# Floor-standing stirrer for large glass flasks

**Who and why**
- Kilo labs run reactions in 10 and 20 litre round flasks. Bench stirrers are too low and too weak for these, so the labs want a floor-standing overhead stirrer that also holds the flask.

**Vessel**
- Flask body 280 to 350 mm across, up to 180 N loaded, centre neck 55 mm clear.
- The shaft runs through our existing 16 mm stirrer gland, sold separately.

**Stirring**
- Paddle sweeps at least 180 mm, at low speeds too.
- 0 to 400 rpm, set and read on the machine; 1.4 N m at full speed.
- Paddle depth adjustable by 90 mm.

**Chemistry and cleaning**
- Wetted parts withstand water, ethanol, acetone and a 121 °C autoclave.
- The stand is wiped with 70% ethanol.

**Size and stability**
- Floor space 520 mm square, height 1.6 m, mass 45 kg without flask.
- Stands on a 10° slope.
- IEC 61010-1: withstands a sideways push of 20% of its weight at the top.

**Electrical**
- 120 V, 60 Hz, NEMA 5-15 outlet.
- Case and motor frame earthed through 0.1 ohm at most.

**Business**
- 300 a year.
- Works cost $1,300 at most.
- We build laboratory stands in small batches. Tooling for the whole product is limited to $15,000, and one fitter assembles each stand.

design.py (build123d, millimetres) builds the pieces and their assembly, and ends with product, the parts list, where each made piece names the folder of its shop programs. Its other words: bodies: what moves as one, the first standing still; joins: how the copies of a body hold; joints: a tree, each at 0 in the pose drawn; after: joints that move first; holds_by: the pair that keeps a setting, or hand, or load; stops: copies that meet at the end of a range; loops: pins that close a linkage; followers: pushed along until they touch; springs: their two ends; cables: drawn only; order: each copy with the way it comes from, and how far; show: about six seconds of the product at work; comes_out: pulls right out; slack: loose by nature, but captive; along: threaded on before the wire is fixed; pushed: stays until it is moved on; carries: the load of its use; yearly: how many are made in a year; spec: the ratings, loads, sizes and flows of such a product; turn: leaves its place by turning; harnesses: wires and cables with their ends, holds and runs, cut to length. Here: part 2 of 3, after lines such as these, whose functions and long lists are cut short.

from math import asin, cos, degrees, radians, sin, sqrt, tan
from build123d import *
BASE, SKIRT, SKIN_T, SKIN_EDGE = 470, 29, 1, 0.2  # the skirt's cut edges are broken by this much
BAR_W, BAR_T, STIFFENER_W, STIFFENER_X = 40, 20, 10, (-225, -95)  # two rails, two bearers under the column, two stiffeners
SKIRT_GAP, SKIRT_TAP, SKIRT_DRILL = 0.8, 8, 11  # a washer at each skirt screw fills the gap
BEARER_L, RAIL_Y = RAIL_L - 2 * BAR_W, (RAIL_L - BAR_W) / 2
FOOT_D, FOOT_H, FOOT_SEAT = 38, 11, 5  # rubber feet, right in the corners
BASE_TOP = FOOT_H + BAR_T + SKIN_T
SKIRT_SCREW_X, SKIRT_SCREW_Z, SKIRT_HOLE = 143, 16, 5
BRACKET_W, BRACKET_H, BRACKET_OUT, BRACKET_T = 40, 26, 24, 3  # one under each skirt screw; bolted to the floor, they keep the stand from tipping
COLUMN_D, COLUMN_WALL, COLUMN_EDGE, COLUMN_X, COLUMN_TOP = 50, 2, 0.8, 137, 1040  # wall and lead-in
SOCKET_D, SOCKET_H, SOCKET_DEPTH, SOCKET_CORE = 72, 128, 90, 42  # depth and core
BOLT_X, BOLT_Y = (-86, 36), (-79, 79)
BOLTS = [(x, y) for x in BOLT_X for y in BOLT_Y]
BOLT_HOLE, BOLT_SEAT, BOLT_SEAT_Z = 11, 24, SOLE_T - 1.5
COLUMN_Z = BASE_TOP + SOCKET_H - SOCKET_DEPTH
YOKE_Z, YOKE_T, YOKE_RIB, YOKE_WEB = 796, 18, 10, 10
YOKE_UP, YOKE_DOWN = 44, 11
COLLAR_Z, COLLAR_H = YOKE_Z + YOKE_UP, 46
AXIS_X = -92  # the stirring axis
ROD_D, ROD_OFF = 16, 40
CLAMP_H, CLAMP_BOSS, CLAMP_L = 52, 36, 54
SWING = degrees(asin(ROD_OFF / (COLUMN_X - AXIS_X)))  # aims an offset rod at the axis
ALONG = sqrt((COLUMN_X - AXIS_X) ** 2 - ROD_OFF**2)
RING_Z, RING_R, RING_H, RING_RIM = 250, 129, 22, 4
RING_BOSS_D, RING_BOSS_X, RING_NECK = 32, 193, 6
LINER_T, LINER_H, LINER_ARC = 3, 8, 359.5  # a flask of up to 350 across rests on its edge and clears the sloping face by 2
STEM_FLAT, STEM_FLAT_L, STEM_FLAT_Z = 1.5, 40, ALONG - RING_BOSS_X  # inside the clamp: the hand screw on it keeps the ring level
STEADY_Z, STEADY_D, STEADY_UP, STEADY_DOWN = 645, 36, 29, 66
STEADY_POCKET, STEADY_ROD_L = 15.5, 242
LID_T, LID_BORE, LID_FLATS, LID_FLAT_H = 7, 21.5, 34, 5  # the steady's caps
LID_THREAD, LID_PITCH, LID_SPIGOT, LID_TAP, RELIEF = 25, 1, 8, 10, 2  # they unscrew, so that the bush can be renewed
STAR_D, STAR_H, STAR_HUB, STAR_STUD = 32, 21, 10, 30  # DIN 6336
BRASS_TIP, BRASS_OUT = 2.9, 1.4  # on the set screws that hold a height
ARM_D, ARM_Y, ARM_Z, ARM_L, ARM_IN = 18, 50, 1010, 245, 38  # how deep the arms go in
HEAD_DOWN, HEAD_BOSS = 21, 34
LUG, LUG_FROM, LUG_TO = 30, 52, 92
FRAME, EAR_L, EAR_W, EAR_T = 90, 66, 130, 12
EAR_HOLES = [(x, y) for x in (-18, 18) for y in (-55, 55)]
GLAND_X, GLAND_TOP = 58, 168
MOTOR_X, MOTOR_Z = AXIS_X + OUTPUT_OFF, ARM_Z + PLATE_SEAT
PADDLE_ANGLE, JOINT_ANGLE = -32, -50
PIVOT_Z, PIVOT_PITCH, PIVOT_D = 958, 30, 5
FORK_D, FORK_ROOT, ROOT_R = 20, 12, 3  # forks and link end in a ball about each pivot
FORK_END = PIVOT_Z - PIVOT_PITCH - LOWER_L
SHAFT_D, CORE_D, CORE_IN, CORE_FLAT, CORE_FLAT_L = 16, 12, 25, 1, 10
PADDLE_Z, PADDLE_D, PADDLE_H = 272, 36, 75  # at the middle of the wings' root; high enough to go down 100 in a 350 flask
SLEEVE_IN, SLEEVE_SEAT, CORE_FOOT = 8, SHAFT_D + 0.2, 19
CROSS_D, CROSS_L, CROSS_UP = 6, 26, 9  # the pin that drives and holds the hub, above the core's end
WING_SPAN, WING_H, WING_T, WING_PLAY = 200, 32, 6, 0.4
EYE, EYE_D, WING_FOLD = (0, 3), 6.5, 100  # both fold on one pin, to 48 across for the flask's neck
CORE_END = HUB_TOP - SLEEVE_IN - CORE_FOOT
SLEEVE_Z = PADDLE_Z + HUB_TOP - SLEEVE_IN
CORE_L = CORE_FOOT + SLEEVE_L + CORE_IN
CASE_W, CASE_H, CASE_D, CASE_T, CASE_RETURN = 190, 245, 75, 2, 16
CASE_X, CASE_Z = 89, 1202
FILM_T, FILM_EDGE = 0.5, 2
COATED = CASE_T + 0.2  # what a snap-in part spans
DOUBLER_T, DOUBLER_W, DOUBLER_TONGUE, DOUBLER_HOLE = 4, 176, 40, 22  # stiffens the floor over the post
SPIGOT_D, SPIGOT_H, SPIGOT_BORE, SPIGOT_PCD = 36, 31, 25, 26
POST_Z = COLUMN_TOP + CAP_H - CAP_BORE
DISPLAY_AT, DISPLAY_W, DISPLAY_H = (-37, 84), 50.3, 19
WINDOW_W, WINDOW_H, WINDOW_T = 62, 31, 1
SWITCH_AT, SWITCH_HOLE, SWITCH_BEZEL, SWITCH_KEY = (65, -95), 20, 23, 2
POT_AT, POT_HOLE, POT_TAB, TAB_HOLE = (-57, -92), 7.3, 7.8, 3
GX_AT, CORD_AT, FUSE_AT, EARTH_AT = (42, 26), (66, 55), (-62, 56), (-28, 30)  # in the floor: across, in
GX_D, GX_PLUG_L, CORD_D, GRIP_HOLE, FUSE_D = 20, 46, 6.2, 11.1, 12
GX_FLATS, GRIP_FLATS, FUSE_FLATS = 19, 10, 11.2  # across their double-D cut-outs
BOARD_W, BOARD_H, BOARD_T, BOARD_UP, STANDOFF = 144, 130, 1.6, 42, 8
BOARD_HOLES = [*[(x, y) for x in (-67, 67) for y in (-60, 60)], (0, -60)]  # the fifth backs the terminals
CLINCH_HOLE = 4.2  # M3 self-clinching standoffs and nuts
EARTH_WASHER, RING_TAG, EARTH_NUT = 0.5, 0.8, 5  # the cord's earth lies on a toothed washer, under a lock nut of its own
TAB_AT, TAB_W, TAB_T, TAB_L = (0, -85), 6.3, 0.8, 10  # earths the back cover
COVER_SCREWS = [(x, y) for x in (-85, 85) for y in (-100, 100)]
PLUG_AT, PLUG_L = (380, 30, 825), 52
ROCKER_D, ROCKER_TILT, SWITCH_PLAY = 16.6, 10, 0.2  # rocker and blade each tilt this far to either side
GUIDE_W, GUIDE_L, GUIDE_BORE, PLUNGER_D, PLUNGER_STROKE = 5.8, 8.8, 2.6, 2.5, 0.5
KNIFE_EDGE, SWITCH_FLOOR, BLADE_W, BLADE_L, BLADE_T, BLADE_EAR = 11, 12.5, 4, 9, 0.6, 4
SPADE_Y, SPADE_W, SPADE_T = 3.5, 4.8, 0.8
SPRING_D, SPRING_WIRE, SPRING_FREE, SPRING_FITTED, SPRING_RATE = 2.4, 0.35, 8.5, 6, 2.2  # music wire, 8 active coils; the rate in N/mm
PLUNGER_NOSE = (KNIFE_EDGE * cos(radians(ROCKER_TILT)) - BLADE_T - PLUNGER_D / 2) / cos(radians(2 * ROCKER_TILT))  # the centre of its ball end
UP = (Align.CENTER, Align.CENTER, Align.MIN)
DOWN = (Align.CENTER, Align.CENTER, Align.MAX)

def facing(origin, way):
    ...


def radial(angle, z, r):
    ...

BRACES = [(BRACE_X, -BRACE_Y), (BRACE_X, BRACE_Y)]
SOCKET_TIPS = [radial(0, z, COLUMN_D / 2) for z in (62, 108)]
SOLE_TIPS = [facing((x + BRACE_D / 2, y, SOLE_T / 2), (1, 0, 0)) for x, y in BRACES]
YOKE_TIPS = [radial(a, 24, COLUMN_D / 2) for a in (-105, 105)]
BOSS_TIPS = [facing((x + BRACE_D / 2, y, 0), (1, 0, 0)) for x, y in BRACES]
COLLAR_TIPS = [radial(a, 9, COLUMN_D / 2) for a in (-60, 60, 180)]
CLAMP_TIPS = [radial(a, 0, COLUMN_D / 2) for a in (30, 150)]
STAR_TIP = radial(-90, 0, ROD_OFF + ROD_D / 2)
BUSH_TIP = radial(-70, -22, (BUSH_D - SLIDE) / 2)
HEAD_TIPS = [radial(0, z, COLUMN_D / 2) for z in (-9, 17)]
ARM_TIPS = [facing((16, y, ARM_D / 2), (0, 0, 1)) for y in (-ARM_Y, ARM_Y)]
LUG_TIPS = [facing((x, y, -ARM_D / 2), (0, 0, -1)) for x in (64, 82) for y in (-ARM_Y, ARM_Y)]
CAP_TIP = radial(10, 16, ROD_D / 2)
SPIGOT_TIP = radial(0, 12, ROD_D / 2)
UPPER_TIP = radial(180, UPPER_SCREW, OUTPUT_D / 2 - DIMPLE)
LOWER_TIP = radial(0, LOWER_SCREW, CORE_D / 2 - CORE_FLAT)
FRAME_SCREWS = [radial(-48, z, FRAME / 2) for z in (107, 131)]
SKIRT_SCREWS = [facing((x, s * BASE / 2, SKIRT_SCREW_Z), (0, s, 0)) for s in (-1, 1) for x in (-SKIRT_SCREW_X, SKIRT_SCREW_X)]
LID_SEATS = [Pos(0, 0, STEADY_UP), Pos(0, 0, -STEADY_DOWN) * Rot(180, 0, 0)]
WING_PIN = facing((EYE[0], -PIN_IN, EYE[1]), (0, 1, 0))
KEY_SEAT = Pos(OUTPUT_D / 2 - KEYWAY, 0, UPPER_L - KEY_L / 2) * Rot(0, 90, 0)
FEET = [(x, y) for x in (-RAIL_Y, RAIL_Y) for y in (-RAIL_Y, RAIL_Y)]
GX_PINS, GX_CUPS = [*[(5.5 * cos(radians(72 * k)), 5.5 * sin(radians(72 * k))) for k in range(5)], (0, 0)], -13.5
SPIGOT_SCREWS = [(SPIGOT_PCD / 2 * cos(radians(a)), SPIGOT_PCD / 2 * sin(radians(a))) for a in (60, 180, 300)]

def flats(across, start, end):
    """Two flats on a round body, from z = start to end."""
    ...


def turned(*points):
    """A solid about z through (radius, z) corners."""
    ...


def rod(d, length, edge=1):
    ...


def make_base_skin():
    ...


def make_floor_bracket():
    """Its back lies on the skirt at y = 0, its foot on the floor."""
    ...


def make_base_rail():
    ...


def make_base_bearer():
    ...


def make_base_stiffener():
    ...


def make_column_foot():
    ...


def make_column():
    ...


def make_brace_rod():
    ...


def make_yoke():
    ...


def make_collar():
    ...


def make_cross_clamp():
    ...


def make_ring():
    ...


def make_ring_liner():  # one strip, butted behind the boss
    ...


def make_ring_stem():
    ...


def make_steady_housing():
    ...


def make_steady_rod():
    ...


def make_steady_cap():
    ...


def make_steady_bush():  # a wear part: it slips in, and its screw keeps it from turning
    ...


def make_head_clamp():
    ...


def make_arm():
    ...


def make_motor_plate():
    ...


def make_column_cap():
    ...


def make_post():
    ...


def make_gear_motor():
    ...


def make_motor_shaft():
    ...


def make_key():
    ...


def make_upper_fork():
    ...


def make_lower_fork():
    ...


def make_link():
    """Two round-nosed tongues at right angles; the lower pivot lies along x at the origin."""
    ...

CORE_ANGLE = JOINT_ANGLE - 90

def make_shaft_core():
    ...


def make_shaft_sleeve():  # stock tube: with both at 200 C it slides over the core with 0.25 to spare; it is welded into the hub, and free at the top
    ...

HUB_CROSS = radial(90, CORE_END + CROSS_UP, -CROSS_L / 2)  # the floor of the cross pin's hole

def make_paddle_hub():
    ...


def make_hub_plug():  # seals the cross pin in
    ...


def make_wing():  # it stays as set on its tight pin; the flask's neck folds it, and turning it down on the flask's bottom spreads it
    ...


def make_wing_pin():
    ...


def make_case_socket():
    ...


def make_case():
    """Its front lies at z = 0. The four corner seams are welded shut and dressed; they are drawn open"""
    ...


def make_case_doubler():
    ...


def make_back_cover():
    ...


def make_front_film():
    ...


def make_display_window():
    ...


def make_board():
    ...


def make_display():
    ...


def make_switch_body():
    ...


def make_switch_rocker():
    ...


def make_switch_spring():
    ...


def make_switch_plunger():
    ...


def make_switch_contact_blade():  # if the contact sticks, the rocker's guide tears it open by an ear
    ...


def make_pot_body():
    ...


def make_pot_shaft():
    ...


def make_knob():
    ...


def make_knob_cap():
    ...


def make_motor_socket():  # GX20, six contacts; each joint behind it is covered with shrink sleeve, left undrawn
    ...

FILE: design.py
def make_motor_plug():  # a shrink sleeve builds the cable up for its clamp
    return turned((0, 1), (8.35, 1), (8.35, 13), (GX_D / 2, 13), (GX_D / 2, 4.5), (11.75, 4.5), (11.75, 16.6), (10.5, 16.6), (10.5, 35), (7, 38), (7, GX_PLUG_L), (0, GX_PLUG_L))


def make_earth_tab():
    with BuildPart() as tab:
        Box(TAB_W, TAB_T, TAB_L, align=UP)
        Box(TAB_W, TAB_L, TAB_T, align=(Align.CENTER, Align.MIN, Align.MIN))
    return tab.part


def make_fuse_holder():  # for a 5 x 20 fuse
    with BuildPart() as holder:
        add(turned((0, -26), (5, -26), (5, -10), (FUSE_D / 2, -10), (FUSE_D / 2, 0), (7.5, 0), (7.5, 3), (5.5, 3), (5, 13), (0, 13)))
        flats(FUSE_FLATS - 0.2, -10, 0)
        with Locations((0, -3, -26), (0, 3, -26)):
            Box(3, 0.6, 6, align=DOWN)
    return holder.part


def make_cord_grip():
    with BuildPart() as grip:
        r = GRIP_HOLE / 2
        add(turned((CORD_D / 2, -9), (r - 0.9, -9), (r + 0.5, -COATED), (r - 0.1, -COATED), (r - 0.1, 0), (7, 0), (7, 5), (6, 6), (CORD_D / 2, 6)))
        flats(GRIP_FLATS - 0.2, -9, 0)
    return grip.part


def make_mains_plug():
    with BuildPart() as plug:
        for z, w, d, r in ((0, 30, 27, 8), (14, 30, 27, 8), (34, 18, 16, 6)):
            with BuildSketch(Plane.XY.offset(z)):
                RectangleRounded(w, d, r)
        loft(ruled=True)
        Cylinder(4.5, PLUG_L, align=UP)
        with Locations(*[(0, 0, z) for z in (36, 40.5, 45, 49.5)]):  # ribs of the bend relief
            Cylinder(6.5, 2.5, align=UP)
    return plug.part


def make_mains_pins():  # NEMA 5-15P
    with BuildPart() as pins:
        with Locations((0, 5.2)), GridLocations(12.7, 1, 2, 1):
            Box(1.5, 6.35, 17.5, align=DOWN)
        with Locations((0, -6.7, -20.6)):
            add(rod(4.75, 20.6))
    return pins.part


def make_star_knob():
    with BuildPart() as knob:
        with BuildSketch(Plane.XY.offset(STAR_HUB)) as star:
            Circle(STAR_D / 2)
            with PolarLocations(STAR_D * 0.56, 7):
                Circle(STAR_D * 0.15, mode=Mode.SUBTRACT)
            fillet(star.vertices(), STAR_D * 0.06)
        extrude(amount=STAR_H - STAR_HUB)
        with Locations((0, 0, STAR_H - STAR_D * 0.9)):
            Sphere(STAR_D * 0.9, mode=Mode.INTERSECT)  # domed top
        fillet(knob.faces().sort_by(Axis.Z)[-1].edges(), STAR_D * 0.03)
        Cylinder(6, STAR_HUB, align=UP)
        Cylinder(3.5, 13, align=UP, mode=Mode.SUBTRACT)
    return knob.part


def make_star_stud():
    with BuildPart() as stud:
        Cylinder(3.5, 13, align=UP)
        Cylinder(3, STAR_STUD, align=DOWN)
        chamfer(stud.edges().sort_by(Axis.Z)[0], 0.6)
    return stud.part


def make_rubber_foot():
    return turned((3.2, 0), (3.2, -FOOT_SEAT), (6.5, -FOOT_SEAT), (6.5, -FOOT_H), (16, -FOOT_H), (17.5, 1.5 - FOOT_H), (FOOT_D / 2, 0))


# ---------------------------------------------------------------- fasteners


def hexagon(af, height, bore=0):
    with BuildPart() as nut:
        with BuildSketch():
            RegularPolygon(af / 2, 6, major_radius=False)
        extrude(amount=height)
        add(rod(af * 1.16, height, min(af * 0.07, height / 3)), mode=Mode.INTERSECT)
        if bore:
            Hole(bore / 2)
    return nut.part


def make_earth_nut():
    af, steel = 7, 3.2
    with BuildPart() as nut:
        add(hexagon(af, steel, 4))
        add(turned((4 / 2, steel), (0.47 * af, steel), (0.4 * af, EARTH_NUT), (4 / 2, EARTH_NUT)))
    return nut.part


def make_clinch_nut():
    return turned((1.5, -0.9), (CLINCH_HOLE / 2, -0.9), (CLINCH_HOLE / 2, 0), (3.15, 0), (3.15, 1.5), (1.5, 1.5))


def screw(d, length, head, key=0, cross=False):
    """The head stands on z = 0, the shank points down; key: its socket or recess."""
    with BuildPart() as body:
        Cylinder(d / 2, length, align=DOWN)
        chamfer(body.edges().sort_by(Axis.Z)[0], min(0.12 * d, 0.6))
        if head:
            add(head)
        with BuildSketch(Plane.XY.offset(body.part.bounding_box().max.Z)):
            if cross:
                Rectangle(key, key / 5)
                Rectangle(key / 5, key)
            else:
                RegularPolygon(key / 2, 6, major_radius=False)
        extrude(amount=-d * 0.4, mode=Mode.SUBTRACT)
    return body.part


def round_head(d, height, edge):
    with BuildPart() as head:
        Cylinder(d / 2, height, align=UP)
        fillet(head.edges().sort_by(Axis.Z)[-1], edge)
    return head.part


def set_screw(d, length):
    return screw(d, length, None, d / 2)


def make_short_set_screw():
    with BuildPart() as body:
        add(set_screw(6, 8 - BRASS_OUT))
        with Locations((0, 0, -8)):
            Cylinder(BRASS_TIP / 2, BRASS_OUT, align=UP)
    return body.part


def make_coupling_screw():
    return screw(5, 10, round_head(8.5, 5, 0.5), 4)


def button_screw(d, length):
    across, high, key = {4: (7.6, 2.2, 2.5), 6: (10.5, 3.3, 4)}[d]
    return screw(d, length, round_head(across, high, 0.8 * high), key)


def pan_screw(d, length):
    across, high = {3: (5.6, 2.4), 4: (8, 3.1), 8: (16, 6)}[d]
    return screw(d, length, round_head(across, high, 0.6 * high), d, cross=True)


def make_foot_bolt():
    with BuildPart() as bolt:
        add(hexagon(16, 6.4))
        Cylinder(5, 35, align=DOWN)
    return bolt.part


def washer(bore, d, t):
    return turned((bore / 2, 0), (d / 2, 0), (d / 2, t), (bore / 2, t))


# ---------------------------------------------------------------- places

SOLE = Pos(COLUMN_X, 0, BASE_TOP)
YOKE = Pos(COLUMN_X, 0, YOKE_Z)
COLLAR = Pos(COLUMN_X, 0, COLLAR_Z)
RING_CLAMP = Pos(COLUMN_X, 0, RING_Z) * Rot(0, 0, -SWING)
STEADY_CLAMP = Pos(COLUMN_X, 0, STEADY_Z) * Rot(0, 0, 180 + SWING)
RING = Pos(AXIS_X, 0, RING_Z) * Rot(0, 0, -SWING)
STEADY = Pos(AXIS_X, 0, STEADY_Z) * Rot(0, 0, SWING)
STEADY_ENDS = [STEADY * seat for seat in LID_SEATS]
STARS = [RING_CLAMP * STAR_TIP * Pos(0, 0, STAR_STUD - STEM_FLAT), STEADY_CLAMP * STAR_TIP * Pos(0, 0, STAR_STUD)]
HEAD = Pos(COLUMN_X, 0, ARM_Z)
PLATE = Pos(MOTOR_X, 0, ARM_Z)
MOTOR = Pos(MOTOR_X, 0, MOTOR_Z)
UPPER = Pos(AXIS_X, 0, PIVOT_Z) * Rot(0, 0, JOINT_ANGLE)
LOWER = UPPER * Pos(0, 0, -PIVOT_PITCH) * Rot(0, 0, -90) * Rot(180, 0, 0)
PIVOTS = [UPPER * Rot(-90, 0, 0), LOWER * Rot(90, 0, 0)]
PADDLE = Pos(AXIS_X, 0, PADDLE_Z) * Rot(0, 0, PADDLE_ANGLE)
WINGS = [PADDLE * Rot(0, 0, a) * Rot(90, 0, 0) * Pos(0, 0, -WING_T - WING_PLAY / 2) for a in (0, 180)]
CROSS = PADDLE * HUB_CROSS
TOP = Pos(COLUMN_X, 0, COLUMN_TOP)
SPIGOT = Pos(COLUMN_X, 0, CASE_Z - SPIGOT_H)
CASE = Location(Plane(origin=(CASE_X, 0, CASE_Z + CASE_H / 2), x_dir=(0, 1, 0), z_dir=(1, 0, 0)))
DOUBLER = CASE * Pos(0, CASE_T + DOUBLER_T - CASE_H / 2) * Rot(90, 0, 0)
BOARD = CASE * Pos(0, BOARD_UP, STANDOFF)
SWITCH = CASE * Pos(*SWITCH_AT) * Rot(0, 180, 0)
TILTED = SWITCH * Rot(ROCKER_TILT, 0, 0)
BLADE = SWITCH * Pos(0, 0, -KNIFE_EDGE) * Rot(-ROCKER_TILT, 0, 0)
POT = CASE * Pos(*POT_AT, CASE_T) * Rot(0, 180, 0)
GX, GRIP, FUSE, EARTH = [CASE * Pos(across, -CASE_H / 2, inward) * Rot(90, 0, 0) for across, inward in (GX_AT, CORD_AT, FUSE_AT, EARTH_AT)]
FLIP = Rot(180, 0, 0)
SOCKET_BASE = GX * Pos(0, 0, -CASE_T)
TAB = CASE * Pos(*TAB_AT, CASE_D) * FLIP * Rot(0, 0, 90)
EARTH_SEATS = [EARTH * FLIP * Pos(0, 0, CASE_T + EARTH_WASHER + k * (RING_TAG + EARTH_NUT)) for k in (0, 1)]


def tips(place, spots, length):
    return [place * spot * Pos(0, 0, length) for spot in spots]


M6X6 = tips(PLATE, LUG_TIPS, 6)
M6X8 = [*tips(YOKE, YOKE_TIPS, 8), *tips(RING_CLAMP, CLAMP_TIPS, 8), *tips(STEADY_CLAMP, CLAMP_TIPS, 8), *tips(HEAD, HEAD_TIPS + ARM_TIPS, 8)]
M6X10 = [*tips(SOLE, SOLE_TIPS, 10), *tips(YOKE, BOSS_TIPS, 10), *tips(COLLAR, COLLAR_TIPS, 10), *tips(TOP, [CAP_TIP], 10), *tips(SPIGOT, [SPIGOT_TIP], 10)]
M8X12 = tips(SOLE, SOCKET_TIPS, 12)

if __name__ == "__main__":
    assembly = Compound(children=[
        Pos(0, 0, BASE_TOP) * make_base_skin(),  # Base skin-1
        *[Rot(0, 0, a) * Pos(0, RAIL_Y, FOOT_H) * make_base_rail() for a in (0, 180)],  # Base rail
        *[Pos(COLUMN_X + x, 0, FOOT_H) * make_base_bearer() for x in BOLT_X],  # Base bearer
        *[Pos(x, 0, FOOT_H) * make_base_stiffener() for x in STIFFENER_X],  # Base stiffener
        *[Pos(x, y, FOOT_H) * make_rubber_foot() for x, y in FEET],  # Rubber foot
        *[Pos(x, y, FOOT_H - FOOT_SEAT) * FLIP * button_screw(6, 16) for x, y in FEET],  # Foot screw
        *[place * Pos(0, 0, -SKIN_T - SKIRT_GAP) * washer(4.3, 9, SKIRT_GAP) for place in SKIRT_SCREWS],  # Skirt washer
        *[Rot(0, 0, a) * Pos(x, BASE / 2) * make_floor_bracket() for a in (180, 0) for x in (-SKIRT_SCREW_X, SKIRT_SCREW_X)],  # Floor bracket
        *[place * Pos(0, 0, BRACKET_T) * button_screw(4, 12) for place in SKIRT_SCREWS],  # Skirt screw
        SOLE * make_column_foot(),  # Column foot-1
        *[SOLE * Pos(x, y, BOLT_SEAT_Z) * washer(10.5, 20, 2) for x, y in BOLTS],  # Bolt washer
        *[SOLE * Pos(x, y, BOLT_SEAT_Z + 2) * make_foot_bolt() for x, y in BOLTS],  # Bolt
        Pos(COLUMN_X, 0, COLUMN_Z) * make_column(),  # Column-1
        *[SOLE * Pos(x, y) * make_brace_rod() for x, y in BRACES],  # Brace rod
        YOKE * make_yoke(),  # Yoke-1
        COLLAR * make_collar(),  # Collar-1
        *[place * set_screw(6, 6) for place in M6X6],  # Lug set screw
        *[place * make_short_set_screw() for place in M6X8],  # Short set screw
        *[place * set_screw(6, 10) for place in M6X10],  # Long set screw
        *[place * set_screw(8, 12) for place in M8X12],  # Column set screw
        *[place * make_cross_clamp() for place in (RING_CLAMP, STEADY_CLAMP)],  # Cross clamp
        *[place * make_star_knob() for place in STARS],  # Star knob
        *[place * make_star_stud() for place in STARS],  # Star knob stud
        RING * make_ring(),  # Ring-1
        RING * Pos(RING_BOSS_X, 0) * Rot(0, 90, 0) * make_ring_stem(),  # Ring stem-1
        RING * Pos(0, 0, -LINER_H) * make_ring_liner(),  # Ring liner-1
        STEADY * make_steady_housing(),  # Steady housing-1
        STEADY * radial(0, 0, STEADY_POCKET) * make_steady_rod(),  # Steady rod-1
        STEADY * Pos(0, 0, LID_SPIGOT - STEADY_DOWN) * make_steady_bush(),  # Steady bush-1
        STEADY * BUSH_TIP * Pos(0, 0, 6) * set_screw(4, 6),  # Bush screw-1
        *[end * make_steady_cap() for end in STEADY_ENDS],  # Steady cap
        HEAD * make_head_clamp(),  # Head clamp-1
        *[PLATE * facing((LUG_TO - ARM_IN, y, 0), (1, 0, 0)) * make_arm() for y in (-ARM_Y, ARM_Y)],  # Arm
        PLATE * make_motor_plate(),  # Motor plate-1
        MOTOR * make_gear_motor(),  # Gear motor-1
        UPPER * Pos(0, 0, MOTOR_Z - PIVOT_Z) * make_motor_shaft(),  # Gear motor shaft-1
        UPPER * KEY_SEAT * make_key(),  # Key-1
        *[MOTOR * Pos(x, y, EAR_T) * pan_screw(8, 25) for x, y in EAR_HOLES],  # Motor screw
        *[MOTOR * place * pan_screw(4, 6) for place in FRAME_SCREWS],  # Frame screw
        UPPER * make_upper_fork(),  # Upper fork-1
        UPPER * Pos(0, 0, -PIVOT_PITCH) * make_link(),  # Link-1
        LOWER * make_lower_fork(),  # Lower fork-1
        *[place * Pos(0, 0, -FORK_D / 2) * rod(PIVOT_D, FORK_D, 0.5) for place in PIVOTS],  # Pivot pin
        *[place * Pos(0, 0, 10) * make_coupling_screw() for place in (UPPER * UPPER_TIP, LOWER * LOWER_TIP)],  # Coupling screw
        Pos(AXIS_X, 0, PADDLE_Z + CORE_END) * Rot(0, 0, CORE_ANGLE) * make_shaft_core(),  # Shaft core-1
        Pos(AXIS_X, 0, SLEEVE_Z) * make_shaft_sleeve(),  # Shaft sleeve-1
        PADDLE * make_paddle_hub(),  # Paddle hub-1
        CROSS * rod(CROSS_D, CROSS_L, 0.6),  # Cross pin-1
        CROSS * Pos(0, 0, CROSS_L) * make_hub_plug(),  # Hub plug-1
        *[place * make_wing() for place in WINGS],  # Wing
        PADDLE * WING_PIN * make_wing_pin(),  # Wing pin-1
        TOP * make_column_cap(),  # Column cap-1
        Pos(COLUMN_X, 0, POST_Z) * make_post(),  # Post-1
        SPIGOT * make_case_socket(),  # Case socket-1
        *[SPIGOT * Pos(x, y, SPIGOT_H + CASE_T + DOUBLER_T) * pan_screw(4, 12) for x, y in SPIGOT_SCREWS],  # Socket screw
        CASE * make_case(),  # Case-1
        DOUBLER * make_case_doubler(),  # Case doubler-1
        CASE * Pos(0, 0, -FILM_T) * make_front_film(),  # Front film-1
        CASE * Pos(*DISPLAY_AT, -FILM_T - WINDOW_T) * make_display_window(),  # Display window-1
        CASE * Pos(0, 0, CASE_D) * make_back_cover(),  # Back cover-1
        TAB * make_earth_tab(),  # Earth tab-1
        *[CASE * Pos(x, y, CASE_D - CASE_T) * FLIP * make_clinch_nut() for x, y in COVER_SCREWS],  # Cover nut
        *[CASE * Pos(x, y, CASE_D + CASE_T) * pan_screw(3, 6) for x, y in COVER_SCREWS],  # Cover screw
        *[BOARD * Pos(x, y, -STANDOFF) * washer(3, CLINCH_HOLE, STANDOFF) for x, y in BOARD_HOLES],  # Standoff
        BOARD * make_board(),  # Board-1
        *[BOARD * Pos(x, y, BOARD_T) * pan_screw(3, 6) for x, y in BOARD_HOLES],  # Board screw
        CASE * Pos(*DISPLAY_AT, STANDOFF) * FLIP * make_display(),  # Display-1
        SWITCH * make_switch_body(),  # Switch-1
        TILTED * make_switch_rocker(),  # Switch rocker-1
        TILTED * Pos(0, 0, -SPRING_FITTED) * make_switch_spring(),  # Switch spring-1
        TILTED * Pos(0, 0, -PLUNGER_NOSE) * make_switch_plunger(),  # Switch plunger-1
        BLADE * make_switch_contact_blade(),  # Switch contact blade-1
        POT * make_pot_body(),  # Potentiometer-1
        POT * make_pot_shaft(),  # Potentiometer shaft-1
        POT * Pos(0, 0, CASE_T + FILM_T) * hexagon(10, 2.5, 7),  # Potentiometer nut-1
        POT * Pos(0, 0, 3) * make_knob(),  # Knob-1
        POT * Pos(0, 0, 25) * make_knob_cap(),  # Knob cap-1
        SOCKET_BASE * make_motor_socket(),  # Motor socket-1
        GX * hexagon(23, 2, GX_D),  # Motor socket nut-1
        SOCKET_BASE * make_motor_plug(),  # Motor plug-1
        FUSE * make_fuse_holder(),  # Fuse holder-1
        FUSE * FLIP * Pos(0, 0, CASE_T) * hexagon(15, 3, FUSE_D),  # Fuse holder nut-1
        GRIP * make_cord_grip(),  # Cord grip-1
        EARTH * FLIP * rod(4, 16, 0.1),  # Earth stud-1
        EARTH * FLIP * Pos(0, 0, CASE_T) * washer(4.3, 8, EARTH_WASHER),  # Earth washer-1
        *[seat * Pos(0, 0, RING_TAG) * make_earth_nut() for seat in EARTH_SEATS],  # Earth nut
        Pos(*PLUG_AT) * make_mains_plug(),  # Mains plug-1
        Pos(*PLUG_AT) * make_mains_pins(),  # Mains plug pins-1
    ])


def threaded(*threads):
    """threads: (male, d, pitch, from, to), along z or along a further place"""
    listed = [{"male": m, "d": d, "pitch": p, "from": at(*axis or [Pos()], z=a), "to": at(*axis or [Pos()], z=b)} for m, d, p, a, b, *axis in threads]
    return {"threads": listed} if listed else {}


def made(name, material, finish, *threads):
    return {name: {"folder": name.lower().replace(" ", "_"), "material": material, "finish": finish, **threaded(*threads)}}


def unit(name, sold_as, material, finish, grams, *threads):
    return {name: {"bought": sold_as, "material": material, "finish": finish, "grams": grams, **threaded(*threads)}}


def each(name, *numbers):
    return [f"{name}-{n}" for n in numbers]


def at(place, x=0, y=0, z=0):
    return [round(v, 3) for v in (place * Pos(x, y, z)).position]


def way(place, x=0, y=0, z=1):
    return [round(v, 5) for v in (place * Pos(x, y, z)).position - place.position]


def put(copies, side, travel):
    return {"put": [copies] if isinstance(copies, str) else copies, "from": side, "travel": travel}


def driven(name, places, *numbers, travel=14):
    """One step a screw, each along its own axis."""
    return [put(f"{name}-{n}", way(places[n - 1]), travel) for n in numbers]


def tags(on, by, place, out, spots):
    """A wire end on a unit's tags; spots: where each pin lies on it."""
    middle = [sum(v) / len(spots) for v in zip(*spots.values())]
    return {"on": on, "by": by, "at": at(place, *middle), "out": out, "pins": {str(n): at(place, *spot) for n, spot in spots.items()}}


def cups(*pins):
    return tags("Motor socket-1", "solder", SOCKET_BASE, ABOVE, {n: (*GX_PINS[n - 1], GX_CUPS) for n in pins})


def act(name, joint, to, grip, where, by, curve):
    return {"act": name, "joint": joint, "from": 0, "to": to, "grip": grip, "at": where, "hold": "Column-1", "by": by, "curve": curve, "source": "worked"}


def group(name, first, *steps):
    return {"group": name, "steps": [{"put": [first] if isinstance(first, str) else first}, *steps]}


STAINLESS, CAST, BAR, BLACK, POLISHED, WHITE = "stainless steel 304", "aluminium A356", "aluminium 6061-T6", "#141414 paint", "polished stainless steel", "white plastic"
GEAR_MOTOR = "capacitor-run induction gear motor 120 V 60 Hz 90 W, 3.3:1, 450 rpm, 1.6 N m, with fan, tachogenerator and thermal cut-out"
ROCKER = f"snap-in on-off switch with a round red rocker, 20 mm cut-out, 6 A 250 V; spring {SPRING_RATE} N/mm, free length {SPRING_FREE}"
POTENTIOMETER = "panel potentiometer 10k linear, 16 mm body, 6 mm D shaft, M7 bush, 300 degrees"
KNOB = "control knob for shaft 6 mm D, 20 x 24, black with red cap"
STAR = "star knob 32, M6x30 stud, DIN 6336"
SOCKET = "GX20-6 panel socket with female contacts, 250 V, 7 A"
FUSE_HOLDER = "panel fuse holder 5 x 20, 250 V, with 3.15 A slow fuse"
MAINS_PLUG = "NEMA mains plug 5-15P on cord SVT 18/3, 10 A"
ABOVE, BELOW, FRONT, BACK = [0, 0, 1], [0, 0, -1], [-1, 0, 0], [1, 0, 0]
RING_LOW, RING_HIGH = BASE_TOP + SOCKET_H + CLAMP_H / 2 - RING_Z, STEADY_Z - CLAMP_H - RING_Z
RING_SWING = [-2.8, 66]  # until its stem meets a brace rod
STEADY_LOW = SLEEVE_Z + SLEEVE_IN + LID_T + STEADY_DOWN - STEADY_Z
STEADY_HIGH = YOKE_Z - YOKE_DOWN - CLAMP_H / 2 - STEADY_Z
HEAD_LOW = COLLAR_Z + COLLAR_H + HEAD_DOWN - ARM_Z
STEM_IN = RING_BOSS_X + CLAMP_L / 2 - ALONG
COUPLING = LOWER * LOWER_TIP
SHAFT_OUT = CORE_IN + 3
BUSH_Z = STEADY_Z + (STEADY_UP - STEADY_DOWN) / 2
LEAN = 2.9  # until the shaft meets the rim of a steady cap
STEADY_REACH = (PIVOT_Z - BUSH_Z) * tan(radians(LEAN))
LOOSENED = {"steady screw": 720, "ring clamp.slide": RING_LOW}
THROW = 2 * ROCKER_TILT
AMPS, MOTOR_CABLE = 1.6, 6.7  # the motor at full load, and its cable across
CROSS_BARS = each("Base bearer", 1, 2) + each("Base stiffener", 1, 2)

product = {
    "name": "Floor-stand overhead stirrer",
    "yearly": 300,
    "pieces": {
        **made("Base skin", STAINLESS, "brushed stainless steel"),
        **made("Floor bracket", STAINLESS, "brushed stainless steel"),
        **{k: v for name in ("Base rail", "Base bearer", "Base stiffener") for k, v in made(name, "mild steel S235", "zinc steel").items()},
        **{k: v for name in ("Column foot", "Yoke", "Cross clamp", "Ring", "Head clamp", "Motor plate") for k, v in made(name, CAST, BLACK).items()},
        **{k: v for name in ("Column", "Brace rod", "Arm", "Post", "Ring stem", "Steady rod") for k, v in made(name, STAINLESS, POLISHED).items()},
        **{k: v for name in ("Upper fork", "Link", "Lower fork", "Shaft core") for k, v in made(name, STAINLESS, "stainless steel").items()},
        **made("Steady housing", STAINLESS, "stainless steel", *[(False, LID_THREAD, LID_PITCH, 0, -LID_TAP, seat) for seat in LID_SEATS]),
        **made("Steady cap", STAINLESS, "stainless steel", (True, LID_THREAD, LID_PITCH, -LID_SPIGOT, -RELIEF)),

        **{k: v for name in ("Shaft sleeve", "Paddle hub", "Hub plug", "Wing", "Wing pin") for k, v in made(name, "PTFE", WHITE).items()},
        **made("Steady bush", "acetal (POM)", WHITE),
        **made("Collar", BAR, BLACK),
        **made("Case socket", BAR, BLACK),
        **made("Column cap", BAR, "aluminium"),
        **made("Ring liner", "silicone", "#6a221e rubber"),
        **made("Case", "steel DC01", "#1c1d20 paint"),
        **made("Case doubler", "mild steel S235", "#1c1d20 paint"),
        **made("Back cover", "steel DC01", "#1c1d20 paint"),
        **made("Front film", "PC", "#1e1f24 plastic"),
        **made("Display window", "PC", "clear"),
        **made("Board", "FR4", "green"),
        **unit("Gear motor", GEAR_MOTOR, "aluminium", "#262c30 paint", 4400, *[(False, 4, 0.7, 0, -8, place) for place in FRAME_SCREWS]),
        **unit("Gear motor shaft", GEAR_MOTOR, "steel", "steel", 80),
        **unit("Key", "parallel key DIN6885 A 5 x 5 x 20, steel C45", "steel C45", "bright steel", 3.7),
        **unit("Pivot pin", "hardened stainless dowel pin 5 m6 x 20, ISO 8734", "stainless steel 420", "stainless steel", 3),
        **unit("Short set screw", "stainless set screw with brass tip M6 x 8", "stainless steel 303", "stainless steel", 1, (True, 6, 1, 0, BRASS_OUT - 8)),
        **unit("Display", "LED display, 4 digits of 14 mm, common anode, 5 V", "epoxy", "#4a4c46 plastic", 8),
        **unit("Switch", ROCKER, "pa6", "black plastic", 4.1),
        **unit("Switch rocker", ROCKER, "pc", "#b0202c plastic", 1.6),
        **unit("Switch spring", ROCKER, "spring steel", "steel", 0.05),
        **unit("Switch plunger", ROCKER, "pa6", WHITE, 0.025),
        **unit("Switch contact blade", ROCKER, "brass, silver plated", "silver", 0.3),
        **unit("Potentiometer", POTENTIOMETER, "zinc steel", "zinc steel", 6.5, (True, 7, 0.75, 1, 7)),
        **unit("Potentiometer shaft", POTENTIOMETER, "aluminium", "aluminium", 1.6),
        **unit("Potentiometer nut", "panel nut M7x0.75", "nickel brass", "nickel", 0.8, (False, 7, 0.75, 0, 2.5)),
        **unit("Knob", KNOB, "abs", "black plastic", 6),
        **unit("Knob cap", KNOB, "abs", "#c8283c plastic", 0.7),
        **unit("Motor socket", SOCKET, "zinc alloy, nickel plated", "nickel", 19, (True, GX_D, 1, 0, 13)),
        **unit("Motor socket nut", "panel nut M20x1", "nickel brass", "nickel", 2.4, (False, GX_D, 1, 0, 2)),
        **unit("Motor plug", "GX20-6 cable plug with pins and screwed ring, 250 V, 7 A", "zinc alloy, nickel plated", "nickel", 41, (False, GX_D, 1, 4.5, 13)),
        **unit("Fuse holder", FUSE_HOLDER, "bakelite", "black plastic", 6, (True, FUSE_D, 1, -10, 0)),
        **unit("Fuse holder nut", "panel nut M12x1", "pa6", "black plastic", 0.5, (False, FUSE_D, 1, 0, 3)),
        **unit("Cord grip", "snap-in strain relief for a 6.2 mm cord, double-D cut-out 11.1 x 10", "pa6", "black plastic", 1.2),
        **unit("Earth washer", "serrated lock washer M4, DIN 6798 A", "stainless steel", "stainless steel", 0.1),
        **unit("Earth tab", "spot-weld earth tab 6.3 x 0.8", "mild steel, nickel plated", "nickel", 0.8),
        **unit("Mains plug", MAINS_PLUG, "pvc", "black plastic", 25),
        **unit("Mains plug pins", MAINS_PLUG, "brass", "nickel", 7),
        **unit("Star knob", STAR, "pa6, glass-filled", "black plastic", 9),
        **unit("Star knob stud", STAR, "zinc steel", "zinc steel", 9, (True, 6, 1, 0, -STAR_STUD)),
        **unit("Rubber foot", "rubber foot 38 x 11 with moulded-in steel washer, screw hole M6, 36 kg", "rubber", "black rubber", 15),
        **{name: {"bought": size, "finish": "stainless steel"} for name, size in {
            "Foot screw": "ISO7380 M6x16", "Skirt screw": "ISO7380 M4x12", "Skirt washer": "ISO7089 M4", "Bolt washer": "ISO7089 M10", "Cross pin": "ISO2338 6x26",
            "Frame screw": "ISO7045 M4x6", "Cover screw": "ISO7045 M3x6", "Cover nut": "CLINCH M3",
            "Board screw": "ISO7045 M3x6", "Standoff": "STANDOFF M3x8", "Earth stud": "STUD M4x16", "Earth nut": "ISO10511 M4"}.items()},
        **{name: {"bought": f"{size} with locking patch", "finish": "stainless steel"} for name, size in {
            "Lug set screw": "ISO4026 M6x6", "Long set screw": "ISO4026 M6x10", "Column set screw": "ISO4026 M8x12", "Bush screw": "ISO4026 M4x6",
            "Bolt": "ISO4017 M10x35", "Motor screw": "ISO7045 M8x25", "Coupling screw": "ISO4762 M5x10", "Socket screw": "ISO7045 M4x12"}.items()},
    },
    "bodies": {
        "stand": ["Base skin-1"],
        "ring clamp": ["Cross clamp-1", *each("Short set screw", 3, 4)],
        "ring screw": ["Star knob-1", "Star knob stud-1"],
        "ring": ["Ring-1", "Ring stem-1", "Ring liner-1"],
        "steady clamp": ["Cross clamp-2", *each("Short set screw", 5, 6)],
        "steady": ["Steady housing-1", "Steady rod-1", "Steady bush-1", "Bush screw-1", *each("Steady cap", 1, 2)],
        "steady screw": ["Star knob-2", "Star knob stud-2"],
        "head": ["Head clamp-1", *each("Short set screw", 7, 8, 9, 10), *each("Lug set screw", 1, 2, 3, 4), *each("Arm", 1, 2), "Motor plate-1", "Gear motor-1", *each("Motor screw", 1, 2, 3, 4), *each("Frame screw", 1, 2)],
        "drive": ["Gear motor shaft-1", "Key-1", "Upper fork-1", "Coupling screw-1", "Pivot pin-1"],
        "link": ["Link-1"],
        "coupling": ["Lower fork-1", "Pivot pin-2"],
        "shaft screw": ["Coupling screw-2"],
        "shaft": ["Shaft core-1", "Shaft sleeve-1", "Paddle hub-1", "Cross pin-1", "Hub plug-1", "Wing pin-1"],
        "wing 1": ["Wing-1"],
        "wing 2": ["Wing-2"],
        "rocker": ["Switch rocker-1", "Switch spring-1"],
        "plunger": ["Switch plunger-1"],
        "contact": ["Switch contact blade-1"],
        "plug": ["Mains plug-1", "Mains plug pins-1"],
        "knob": ["Potentiometer shaft-1", "Knob-1", "Knob cap-1"],
    },
    "joins": [
        *[[bar, rail, "weld"] for bar in CROSS_BARS for rail in each("Base rail", 1, 2)],  # MAG fillets, face down on a flat jig
        ["Ring stem-1", "Ring-1", "press"],
        ["Ring liner-1", "Ring-1", "glue"],  # neutral-cure silicone adhesive; the ledge carries the load
        ["Steady rod-1", "Steady housing-1", "weld"],  # TIG fillet
        ["Pivot pin-1", "Upper fork-1", "press"], ["Pivot pin-2", "Lower fork-1", "press"],  # the link rocks on them, greased
        ["Cross pin-1", "Shaft core-1", "press"], ["Wing pin-1", "Paddle hub-1", "press"],
        *[[piece, "Paddle hub-1", "weld"] for piece in ("Shaft sleeve-1", "Hub plug-1")],  # hot gas, with PFA rod
        ["Column cap-1", "Column-1", "glue"],  # retaining compound
        *[[piece, "Case-1", "press"] for piece in each("Standoff", 1, 2, 3, 4, 5) + each("Cover nut", 1, 2, 3, 4) + ["Earth stud-1"]],
        ["Earth tab-1", "Back cover-1", "weld"],  # spot weld
        ["Case doubler-1", "Case-1", "weld"],  # stitch welds all round
        ["Front film-1", "Case-1", "glue"], ["Display window-1", "Front film-1", "glue"], ["Switch-1", "Case-1", "snap"], ["Cord grip-1", "Case-1", "snap"],
        ["Display-1", "Board-1", "solder"], ["Knob-1", "Potentiometer shaft-1", "press"],
    ],
    "joints": [
        {"name": "ring clamp", "type": "turn-slide", "on": "stand", "moves": "ring clamp", "at": at(RING_CLAMP), "axis": ABOVE, "range": {"slide": [RING_LOW, RING_HIGH], "turn": RING_SWING},
         "after": {"ring clamp.slide": RING_LOW}, "holds_by": ["Short set screw-3", "Column-1"]},
        {"name": "ring screw", "type": "screw", "on": "ring clamp", "moves": "ring screw", "at": at(STARS[0]), "axis": way(STARS[0]), "pitch": 1, "range": [0, 4500], "comes_out": True},
        {"name": "ring reach", "type": "slide", "on": "ring clamp", "moves": "ring", "at": at(RING_CLAMP, 0, -ROD_OFF), "axis": way(RING, -1, 0, 0), "range": [STEM_IN, 75],
         "after": {"ring screw": 720, "ring clamp.slide": RING_LOW}, "comes_out": True, "holds_by": ["Star knob stud-1", "Ring stem-1"]},
        {"name": "steady height", "type": "slide", "on": "stand", "moves": "steady clamp", "at": at(STEADY_CLAMP), "axis": ABOVE, "range": [STEADY_LOW, STEADY_HIGH],
         "holds_by": ["Short set screw-5", "Column-1"]},
        {"name": "steady screw", "type": "screw", "on": "steady clamp", "moves": "steady screw", "at": at(STARS[1]), "axis": way(STARS[1]), "pitch": 1, "range": [0, 3960], "comes_out": True},
        {"name": "steady reach", "type": "slide", "on": "steady clamp", "moves": "steady", "at": at(STEADY_CLAMP, 0, -ROD_OFF), "axis": way(STEADY, -1, 0, 0), "range": [-STEADY_REACH, STEADY_REACH],
         "after": LOOSENED, "holds_by": ["Star knob stud-2", "Steady rod-1"]},
        {"name": "head height", "type": "slide", "on": "stand", "moves": "head", "at": at(HEAD), "axis": ABOVE, "range": [HEAD_LOW, 0], "holds_by": ["Short set screw-7", "Column-1"]},
        {"name": "stir", "type": "hinge", "on": "head", "moves": "drive", "at": [AXIS_X, 0, MOTOR_Z], "axis": BELOW},
        # The universal joint hangs free on its pins, and bends with the shaft coupled; the range is what the steady allows, as the forks alone fold much further
        {"name": "upper pivot", "type": "hinge", "on": "drive", "moves": "link", "at": at(UPPER), "axis": way(PIVOTS[0]), "range": [-LEAN, LEAN],
         "after": {**LOOSENED, "stir": JOINT_ANGLE - SWING}},
        {"name": "lower pivot", "type": "hinge", "on": "link", "moves": "coupling", "at": at(LOWER), "axis": way(PIVOTS[1]), "range": [-LEAN, LEAN],
         "after": {**LOOSENED, "stir": JOINT_ANGLE - SWING + 90}},
        {"name": "shaft screw", "type": "screw", "on": "coupling", "moves": "shaft screw", "at": at(COUPLING), "axis": way(COUPLING), "pitch": 0.8, "range": [0, 3600], "comes_out": True},
        # Once out of the lower fork, the shaft leaves the stand together with the steady
        {"name": "shaft out", "type": "slide", "on": "coupling", "moves": "shaft", "at": [AXIS_X, 0, FORK_END], "axis": BELOW, "range": [0, SHAFT_OUT], "after": {"shaft screw": 720},
         "comes_out": True, "holds_by": ["Coupling screw-2", "Shaft core-1"]},
        *[{"name": f"wing {n}", "type": "hinge", "on": "shaft", "moves": f"wing {n}", "at": at(place, *EYE), "axis": way(place, 0, 0, -1), "range": [0, WING_FOLD],
           "holds_by": ["Wing pin-1", f"Wing-{n}"]} for n, place in enumerate(WINGS, 1)],
        {"name": "switch", "type": "hinge", "on": "stand", "moves": "rocker", "at": at(SWITCH), "axis": way(SWITCH, -1, 0, 0), "range": [0, THROW]},
        {"name": "switch plunger", "type": "slide", "on": "rocker", "moves": "plunger", "at": at(TILTED, z=-PLUNGER_NOSE), "axis": way(TILTED), "range": [0, PLUNGER_STROKE]},
        {"name": "switch contact", "type": "hinge", "on": "stand", "moves": "contact", "at": at(BLADE), "axis": way(BLADE, 1, 0, 0), "range": [0, THROW]},
        {"name": "speed", "type": "hinge", "on": "stand", "moves": "knob", "at": at(POT), "axis": BACK, "range": [0, 300]},
        {"name": "plug", "type": "ball", "on": "stand", "moves": "plug", "at": at(Pos(*PLUG_AT), z=PLUG_L), "axis": ABOVE, "slack": True},
    ],
    "loops": [{"between": ["shaft", "steady"], "type": "slot", "at": [AXIS_X, 0, BUSH_Z], "along": ABOVE, "axis": way(STEADY, 0, 1, 0)}],  # the shaft slides and rocks in the bush
    "followers": [{"joint": "switch contact", "between": ["Switch contact blade-1", "Switch rocker-1"], "pushed": True},
                  {"joint": "switch plunger", "between": ["Switch plunger-1", "Switch contact blade-1"], "toward": -1}],
    "springs": [{"copy": "Switch spring-1", "from": ["rocker", at(TILTED)], "to": ["plunger", at(TILTED, z=-SPRING_FITTED)]}],
    "stops": [
        {"joint": "ring clamp.slide", "at": RING_LOW, "between": ["Cross clamp-1", "Column foot-1"]},
        {"joint": "ring clamp.slide", "at": RING_HIGH, "between": ["Cross clamp-1", "Cross clamp-2"]},
        *[{"joint": "ring clamp.turn", "at": end, "between": ["Ring stem-1", f"Brace rod-{n}"]} for n, end in enumerate(RING_SWING, 1)],
        {"joint": "ring reach", "at": STEM_IN, "between": ["Ring-1", "Cross clamp-1"]},
        {"joint": "steady height", "at": STEADY_LOW, "between": ["Steady cap-2", "Paddle hub-1"]},
        {"joint": "steady height", "at": STEADY_HIGH, "between": ["Cross clamp-2", "Yoke-1"]},
        *[{"joint": joint, "at": end, "between": ["Shaft sleeve-1", "Steady cap-2"]} for joint in ("upper pivot", "lower pivot") for end in (-LEAN, LEAN)],
        {"joint": "head height", "at": HEAD_LOW, "between": ["Head clamp-1", "Collar-1"]},
        {"joint": "head height", "at": 0, "between": ["Head clamp-1", "Column cap-1"]},
        {"joint": "shaft out", "at": 0, "between": ["Shaft core-1", "Lower fork-1"]},
        *[{"joint": f"wing {n}", "at": end, "between": [f"Wing-{n}", "Paddle hub-1"]} for n in (1, 2) for end in (0, WING_FOLD)],
        *[{"joint": joint, "at": end, "between": [piece, "Switch-1"]} for joint, piece in (("switch", "Switch rocker-1"), ("switch contact", "Switch contact blade-1")) for end in (0, THROW)],
    ],
    "order": [
        {"put": ["Base rail-1"]}, put(CROSS_BARS, [0, -1, 0], 10), put("Base rail-2", [0, -1, 0], 10),
        put(each("Rubber foot", 1, 2, 3, 4), BELOW, 30), put(each("Foot screw", 1, 2, 3, 4), BELOW, 35),
        put("Base skin-1", ABOVE, 35), put(each("Skirt washer", 1, 2, 3, 4), BELOW, 20),
        put(each("Floor bracket", 1, 2), [0, -1, 0], 10), put(each("Floor bracket", 3, 4), [0, 1, 0], 10), *driven("Skirt screw", SKIRT_SCREWS, 1, 2, 3, 4),
        put("Column foot-1", ABOVE, 10), put(each("Bolt washer", 1, 2, 3, 4), ABOVE, 10), put(each("Bolt", 1, 2, 3, 4), ABOVE, 40),
        put("Column-1", ABOVE, 100), *driven("Column set screw", M8X12, 1, 2, travel=18),
        put(each("Brace rod", 1, 2), ABOVE, 25), *driven("Long set screw", M6X10, 1, 2),
        put("Cross clamp-1", ABOVE, 820), *driven("Short set screw", M6X8, 3, 4),
        group("ring", "Ring-1", put("Ring stem-1", way(RING, 1, 0, 0), 50), put("Ring liner-1", ABOVE, 20)),
        put("@ring", way(RING, -1, 0, 0), 140), put(["Star knob-1", "Star knob stud-1"], way(STARS[0]), 15),
        group("steady", "Steady housing-1", put("Steady rod-1", way(STEADY, 1, 0, 0), 10),
              put("Steady bush-1", ABOVE, 95), *driven("Bush screw", [STEADY * BUSH_TIP], 1), *driven("Steady cap", STEADY_ENDS, 1, 2)),
        group("shaft", "Shaft core-1", put("Paddle hub-1", BELOW, 40), put("Cross pin-1", way(CROSS), 35), put("Hub plug-1", way(CROSS), 10), put("Shaft sleeve-1", ABOVE, CORE_L),
              put("Wing-1", BELOW, 60), put("Wing-2", BELOW, 60), put("Wing pin-1", way(PADDLE * WING_PIN), 32)),
        group("stirrer", "@shaft", put("@steady", ABOVE, 345), put("Cross clamp-2", way(STEADY, 1, 0, 0), 65), put(["Star knob-2", "Star knob stud-2"], way(STARS[1]), 15)),
        put("@stirrer", ABOVE, 440), *driven("Short set screw", M6X8, 5, 6),
        put("Yoke-1", ABOVE, 280), *driven("Short set screw", M6X8, 1, 2), *driven("Long set screw", M6X10, 3, 4),
        put("Collar-1", ABOVE, 210), *driven("Long set screw", M6X10, 5, 6, 7),
        put("Head clamp-1", ABOVE, 60), *driven("Short set screw", M6X8, 7, 8),
        put("Column cap-1", ABOVE, 30), put("Post-1", ABOVE, 45), *driven("Long set screw", M6X10, 8),
        group("carrier", "Motor plate-1", put(each("Arm", 1, 2), BACK, 45), *driven("Lug set screw", M6X6, 1, 2, 3, 4)),
        put("@carrier", FRONT, 120), *driven("Short set screw", M6X8, 9, 10),
        group("joint", "Link-1", put("Upper fork-1", ABOVE, 22), put("Lower fork-1", BELOW, 22), *driven("Pivot pin", PIVOTS, 1, 2, travel=25)),
        put("@joint", ABOVE, 150), *driven("Coupling screw", [UPPER * UPPER_TIP, COUPLING], 2),
        group("motor", ["Gear motor-1", "Gear motor shaft-1"], put("Key-1", way(UPPER * KEY_SEAT), 10)),
        put("@motor", ABOVE, 50), put(each("Motor screw", 1, 2, 3, 4), ABOVE, 30),
        *driven("Frame screw", [MOTOR * place for place in FRAME_SCREWS], 1, 2), *driven("Coupling screw", [UPPER * UPPER_TIP], 1),
        group("circuit", "Board-1", put("Display-1", FRONT, 10)),
        group("cover", "Back cover-1", put("Earth tab-1", FRONT, 5)),
        group("controller", "Case-1",
              {"put": ["Case doubler-1"], "turn": {"at": at(DOUBLER, DOUBLER_W / 2, 0, DOUBLER_T), "axis": FRONT, "angle": 40}, "path": [[0, -20, 0], [CASE_D, 0, 0]]},
              put(each("Standoff", 1, 2, 3, 4, 5), FRONT, 12), put("Earth stud-1", BELOW, 20), put("Front film-1", FRONT, 5), put("Display window-1", FRONT, 5),
              *[{"put": each("Cover nut", *pair), "path": [[-3, 0, 0], [0, inward, 0], [15, 0, 0]]} for pair, inward in (((1, 2), 12), ((3, 4), -12))],
              put("Case socket-1", BELOW, 10), put(each("Socket screw", 1, 2, 3), ABOVE, 16),
              put(["Switch-1", "Switch rocker-1", "Switch spring-1", "Switch plunger-1", "Switch contact blade-1"], FRONT, 30),
              put(["Potentiometer-1", "Potentiometer shaft-1"], BACK, 100), put("Potentiometer nut-1", FRONT, 25), put(["Knob-1", "Knob cap-1"], FRONT, 25),
              put("Motor socket-1", ABOVE, 20), put("Motor socket nut-1", BELOW, 15), put("Fuse holder-1", BELOW, 40), put("Fuse holder nut-1", ABOVE, 35),
              put("Cord grip-1", BELOW, 15), put("@circuit", BACK, 80), put(each("Board screw", 1, 2, 3, 4, 5), BACK, 12),
              put("Earth washer-1", ABOVE, 18), put(["Mains plug-1", "Mains plug pins-1"], BELOW, 15), put("Earth nut-1", ABOVE, 18), put("Earth nut-2", ABOVE, 18),
              put("@cover", BACK, 15), put(each("Cover screw", 1, 2, 3, 4), BACK, 12)),
        put("@controller", ABOVE, 30), *driven("Long set screw", M6X10, 9),
        put("Motor plug-1", BELOW, 15),
    ],
    "harnesses": [
        {"name": "Mains", "after": "Mains plug-1",
         "ends": {"plug": {"on": "Mains plug-1", "by": "mould", "at": at(Pos(*PLUG_AT), z=PLUG_L), "out": ABOVE},
                  "strip": {"by": "strip", "at": at(GRIP, z=-30), "along": ABOVE},
                  "fuse": tags("Fuse holder-1", "solder", FUSE, ABOVE, {1: (0, 3, -32), 2: (0, -3, -32)}),
                  "switch": tags("Switch-1", "spade 4.8", SWITCH, BACK, {1: (0, -SPADE_Y, -22), 2: (0, SPADE_Y, -22)}),
                  "earth": {"on": "Earth stud-1", "by": "ring M4", "at": at(EARTH_SEATS[0]), "out": [0, -1, 0], "row": ABOVE},
                  "board": {"board": "Board-1", "ref": "J1"}},
         "holds": {"grip": {"by": "Cord grip-1", "at": at(GRIP), "along": ABOVE}, "fork": {"at": [144, 40, 1266], "along": [0, -1, 0]}, "far": {"at": [144, -20, 1266], "along": [0, -1, 0]}},
         "runs": [["plug", 420, [330, 30, 945], [245, 35, 1025], [165, 55, 1115], "grip", 30, "strip", 48, "fork", 65, "far", 60, "fuse"],
                  ["far", 90, "earth"], ["fork", 58, "switch"], ["fork", 58, "board"]],
         "cables": [{"kind": "3x0.82 mains cord SVT", "d": CORD_D, "from": "plug", "to": "strip", "cores": [["L", "L", "L", "black", AMPS], ["N", "N", "N", "white", AMPS], ["PE", "PE", "PE", "green", 0]]}],
         "wires": [["L", "strip.L", "fuse.1", "AWG18 black", AMPS], ["L_FUSED", "fuse.2", "switch.1", "AWG18 black", AMPS], ["L_SW", "switch.2", "board.1", "AWG18 black", AMPS],
                   ["N", "strip.N", "board.2", "AWG18 white", AMPS], ["PE", "strip.PE", "earth.1", "AWG18 green", 0]]},
        {"name": "Motor feed", "after": "Earth nut-1",
         "ends": {"board": {"board": "Board-1", "ref": "J2"}, "socket": cups(1, 2, 3, 6),
                  "earth": {"on": "Earth nut-1", "by": "ring M4", "at": at(EARTH_SEATS[1]), "out": [0, 1, 0], "row": ABOVE},
                  "cover": {"on": "Earth tab-1", "by": "spade 6.3", "at": at(TAB, z=TAB_L), "out": FRONT}},
         "holds": {"fork": {"at": [113, 36, 1255], "along": ABOVE}},
         "runs": [["socket", 39, "fork", 50, "board"], ["fork", 80, "earth"], ["earth", 90, "cover"]],
         "wires": [["COM", "board.3", "socket.1", "AWG20 black", AMPS], ["AUX", "board.2", "socket.2", "AWG20 red", AMPS / 2], ["N", "board.1", "socket.3", "AWG20 white", AMPS],
                   ["PE", "earth.1", "socket.6", "AWG20 green-yellow", 0], ["PE", "earth.1", "cover.1", "AWG20 green-yellow", 0]]},
        {"name": "Tacho", "after": "Earth nut-2", "ends": {"board": {"board": "Board-1", "ref": "J4"}, "socket": cups(4, 5)},
         "runs": [{"via": ["socket", 130, [124, 20, 1245], [128, -12, 1295], "board"], "cover": "twisted"}],
         "wires": [["TG", "board.1", "socket.4", "AWG24 yellow 600 V", 0.01], ["GND", "board.2", "socket.5", "AWG24 blue 600 V", 0.01]]},
        {"name": "Speed", "after": "Earth nut-2",
         "ends": {"board": {"board": "Board-1", "ref": "J3"}, "pot": tags("Potentiometer-1", "solder", POT, ABOVE, {n: (5 * (2 - n), 17.5, -3.55) for n in (1, 2, 3)})},
         "runs": [["pot", 75, [112, -55, 1290], "board"]],
         "wires": [[net, f"board.{n}", f"pot.{n}", f"AWG24 {colour}", 0.001] for n, (net, colour) in enumerate((("+5V", "red"), ("SET", "yellow"), ("GND", "black")), 1)]},
        {"name": "Motor cable",
         "ends": {"motor": {"on": "Gear motor-1", "by": "lead", "at": at(MOTOR, GLAND_X, 0, GLAND_TOP), "out": ABOVE},
                  "plug": {"on": "Motor socket-1", "drawn": "Motor plug-1", "by": "GX20 6", "at": at(SOCKET_BASE, z=GX_PLUG_L), "out": BELOW}},
         "holds": {"arm": {"tie": "Arm-2", "at": [203, ARM_Y - ARM_D / 2 - MOTOR_CABLE / 2, ARM_Z], "along": [0.3, 0, -0.95]}},
         "runs": [["motor", 368, [20, 5, 1225], [85, 20, 1170], [175, 25, 1085], "arm", 520, [220, 45, 900], [200, 25, 855], [180, 5, 900], [172, 25, 1020], [135, 45, 1095], "plug"]],
         "cables": [{"kind": "6x0.5 black cable", "d": MOTOR_CABLE, "from": "motor", "to": "plug", "cores": [
             [net, str(n), str(n), colour, amps] for n, (net, colour, amps) in enumerate((
                 ("COM", "black", AMPS), ("AUX", "red", AMPS / 2), ("N", "white", AMPS), ("TG", "yellow", 0.01), ("GND", "blue", 0.01), ("PE", "green-yellow", 0)), 1)]}]},
    ],
    "show": [
        {"move": {"switch": THROW}, "seconds": 0.6}, {"light": True, "seconds": 0.4},
        {"move": {"speed": 160, "stir": 360}, "seconds": 1.5}, {"move": {"stir": 2520}, "seconds": 3.5, "steady": True},
    ],
    "carries": [{"on": ["Ring liner-1"], "newtons": 200}],
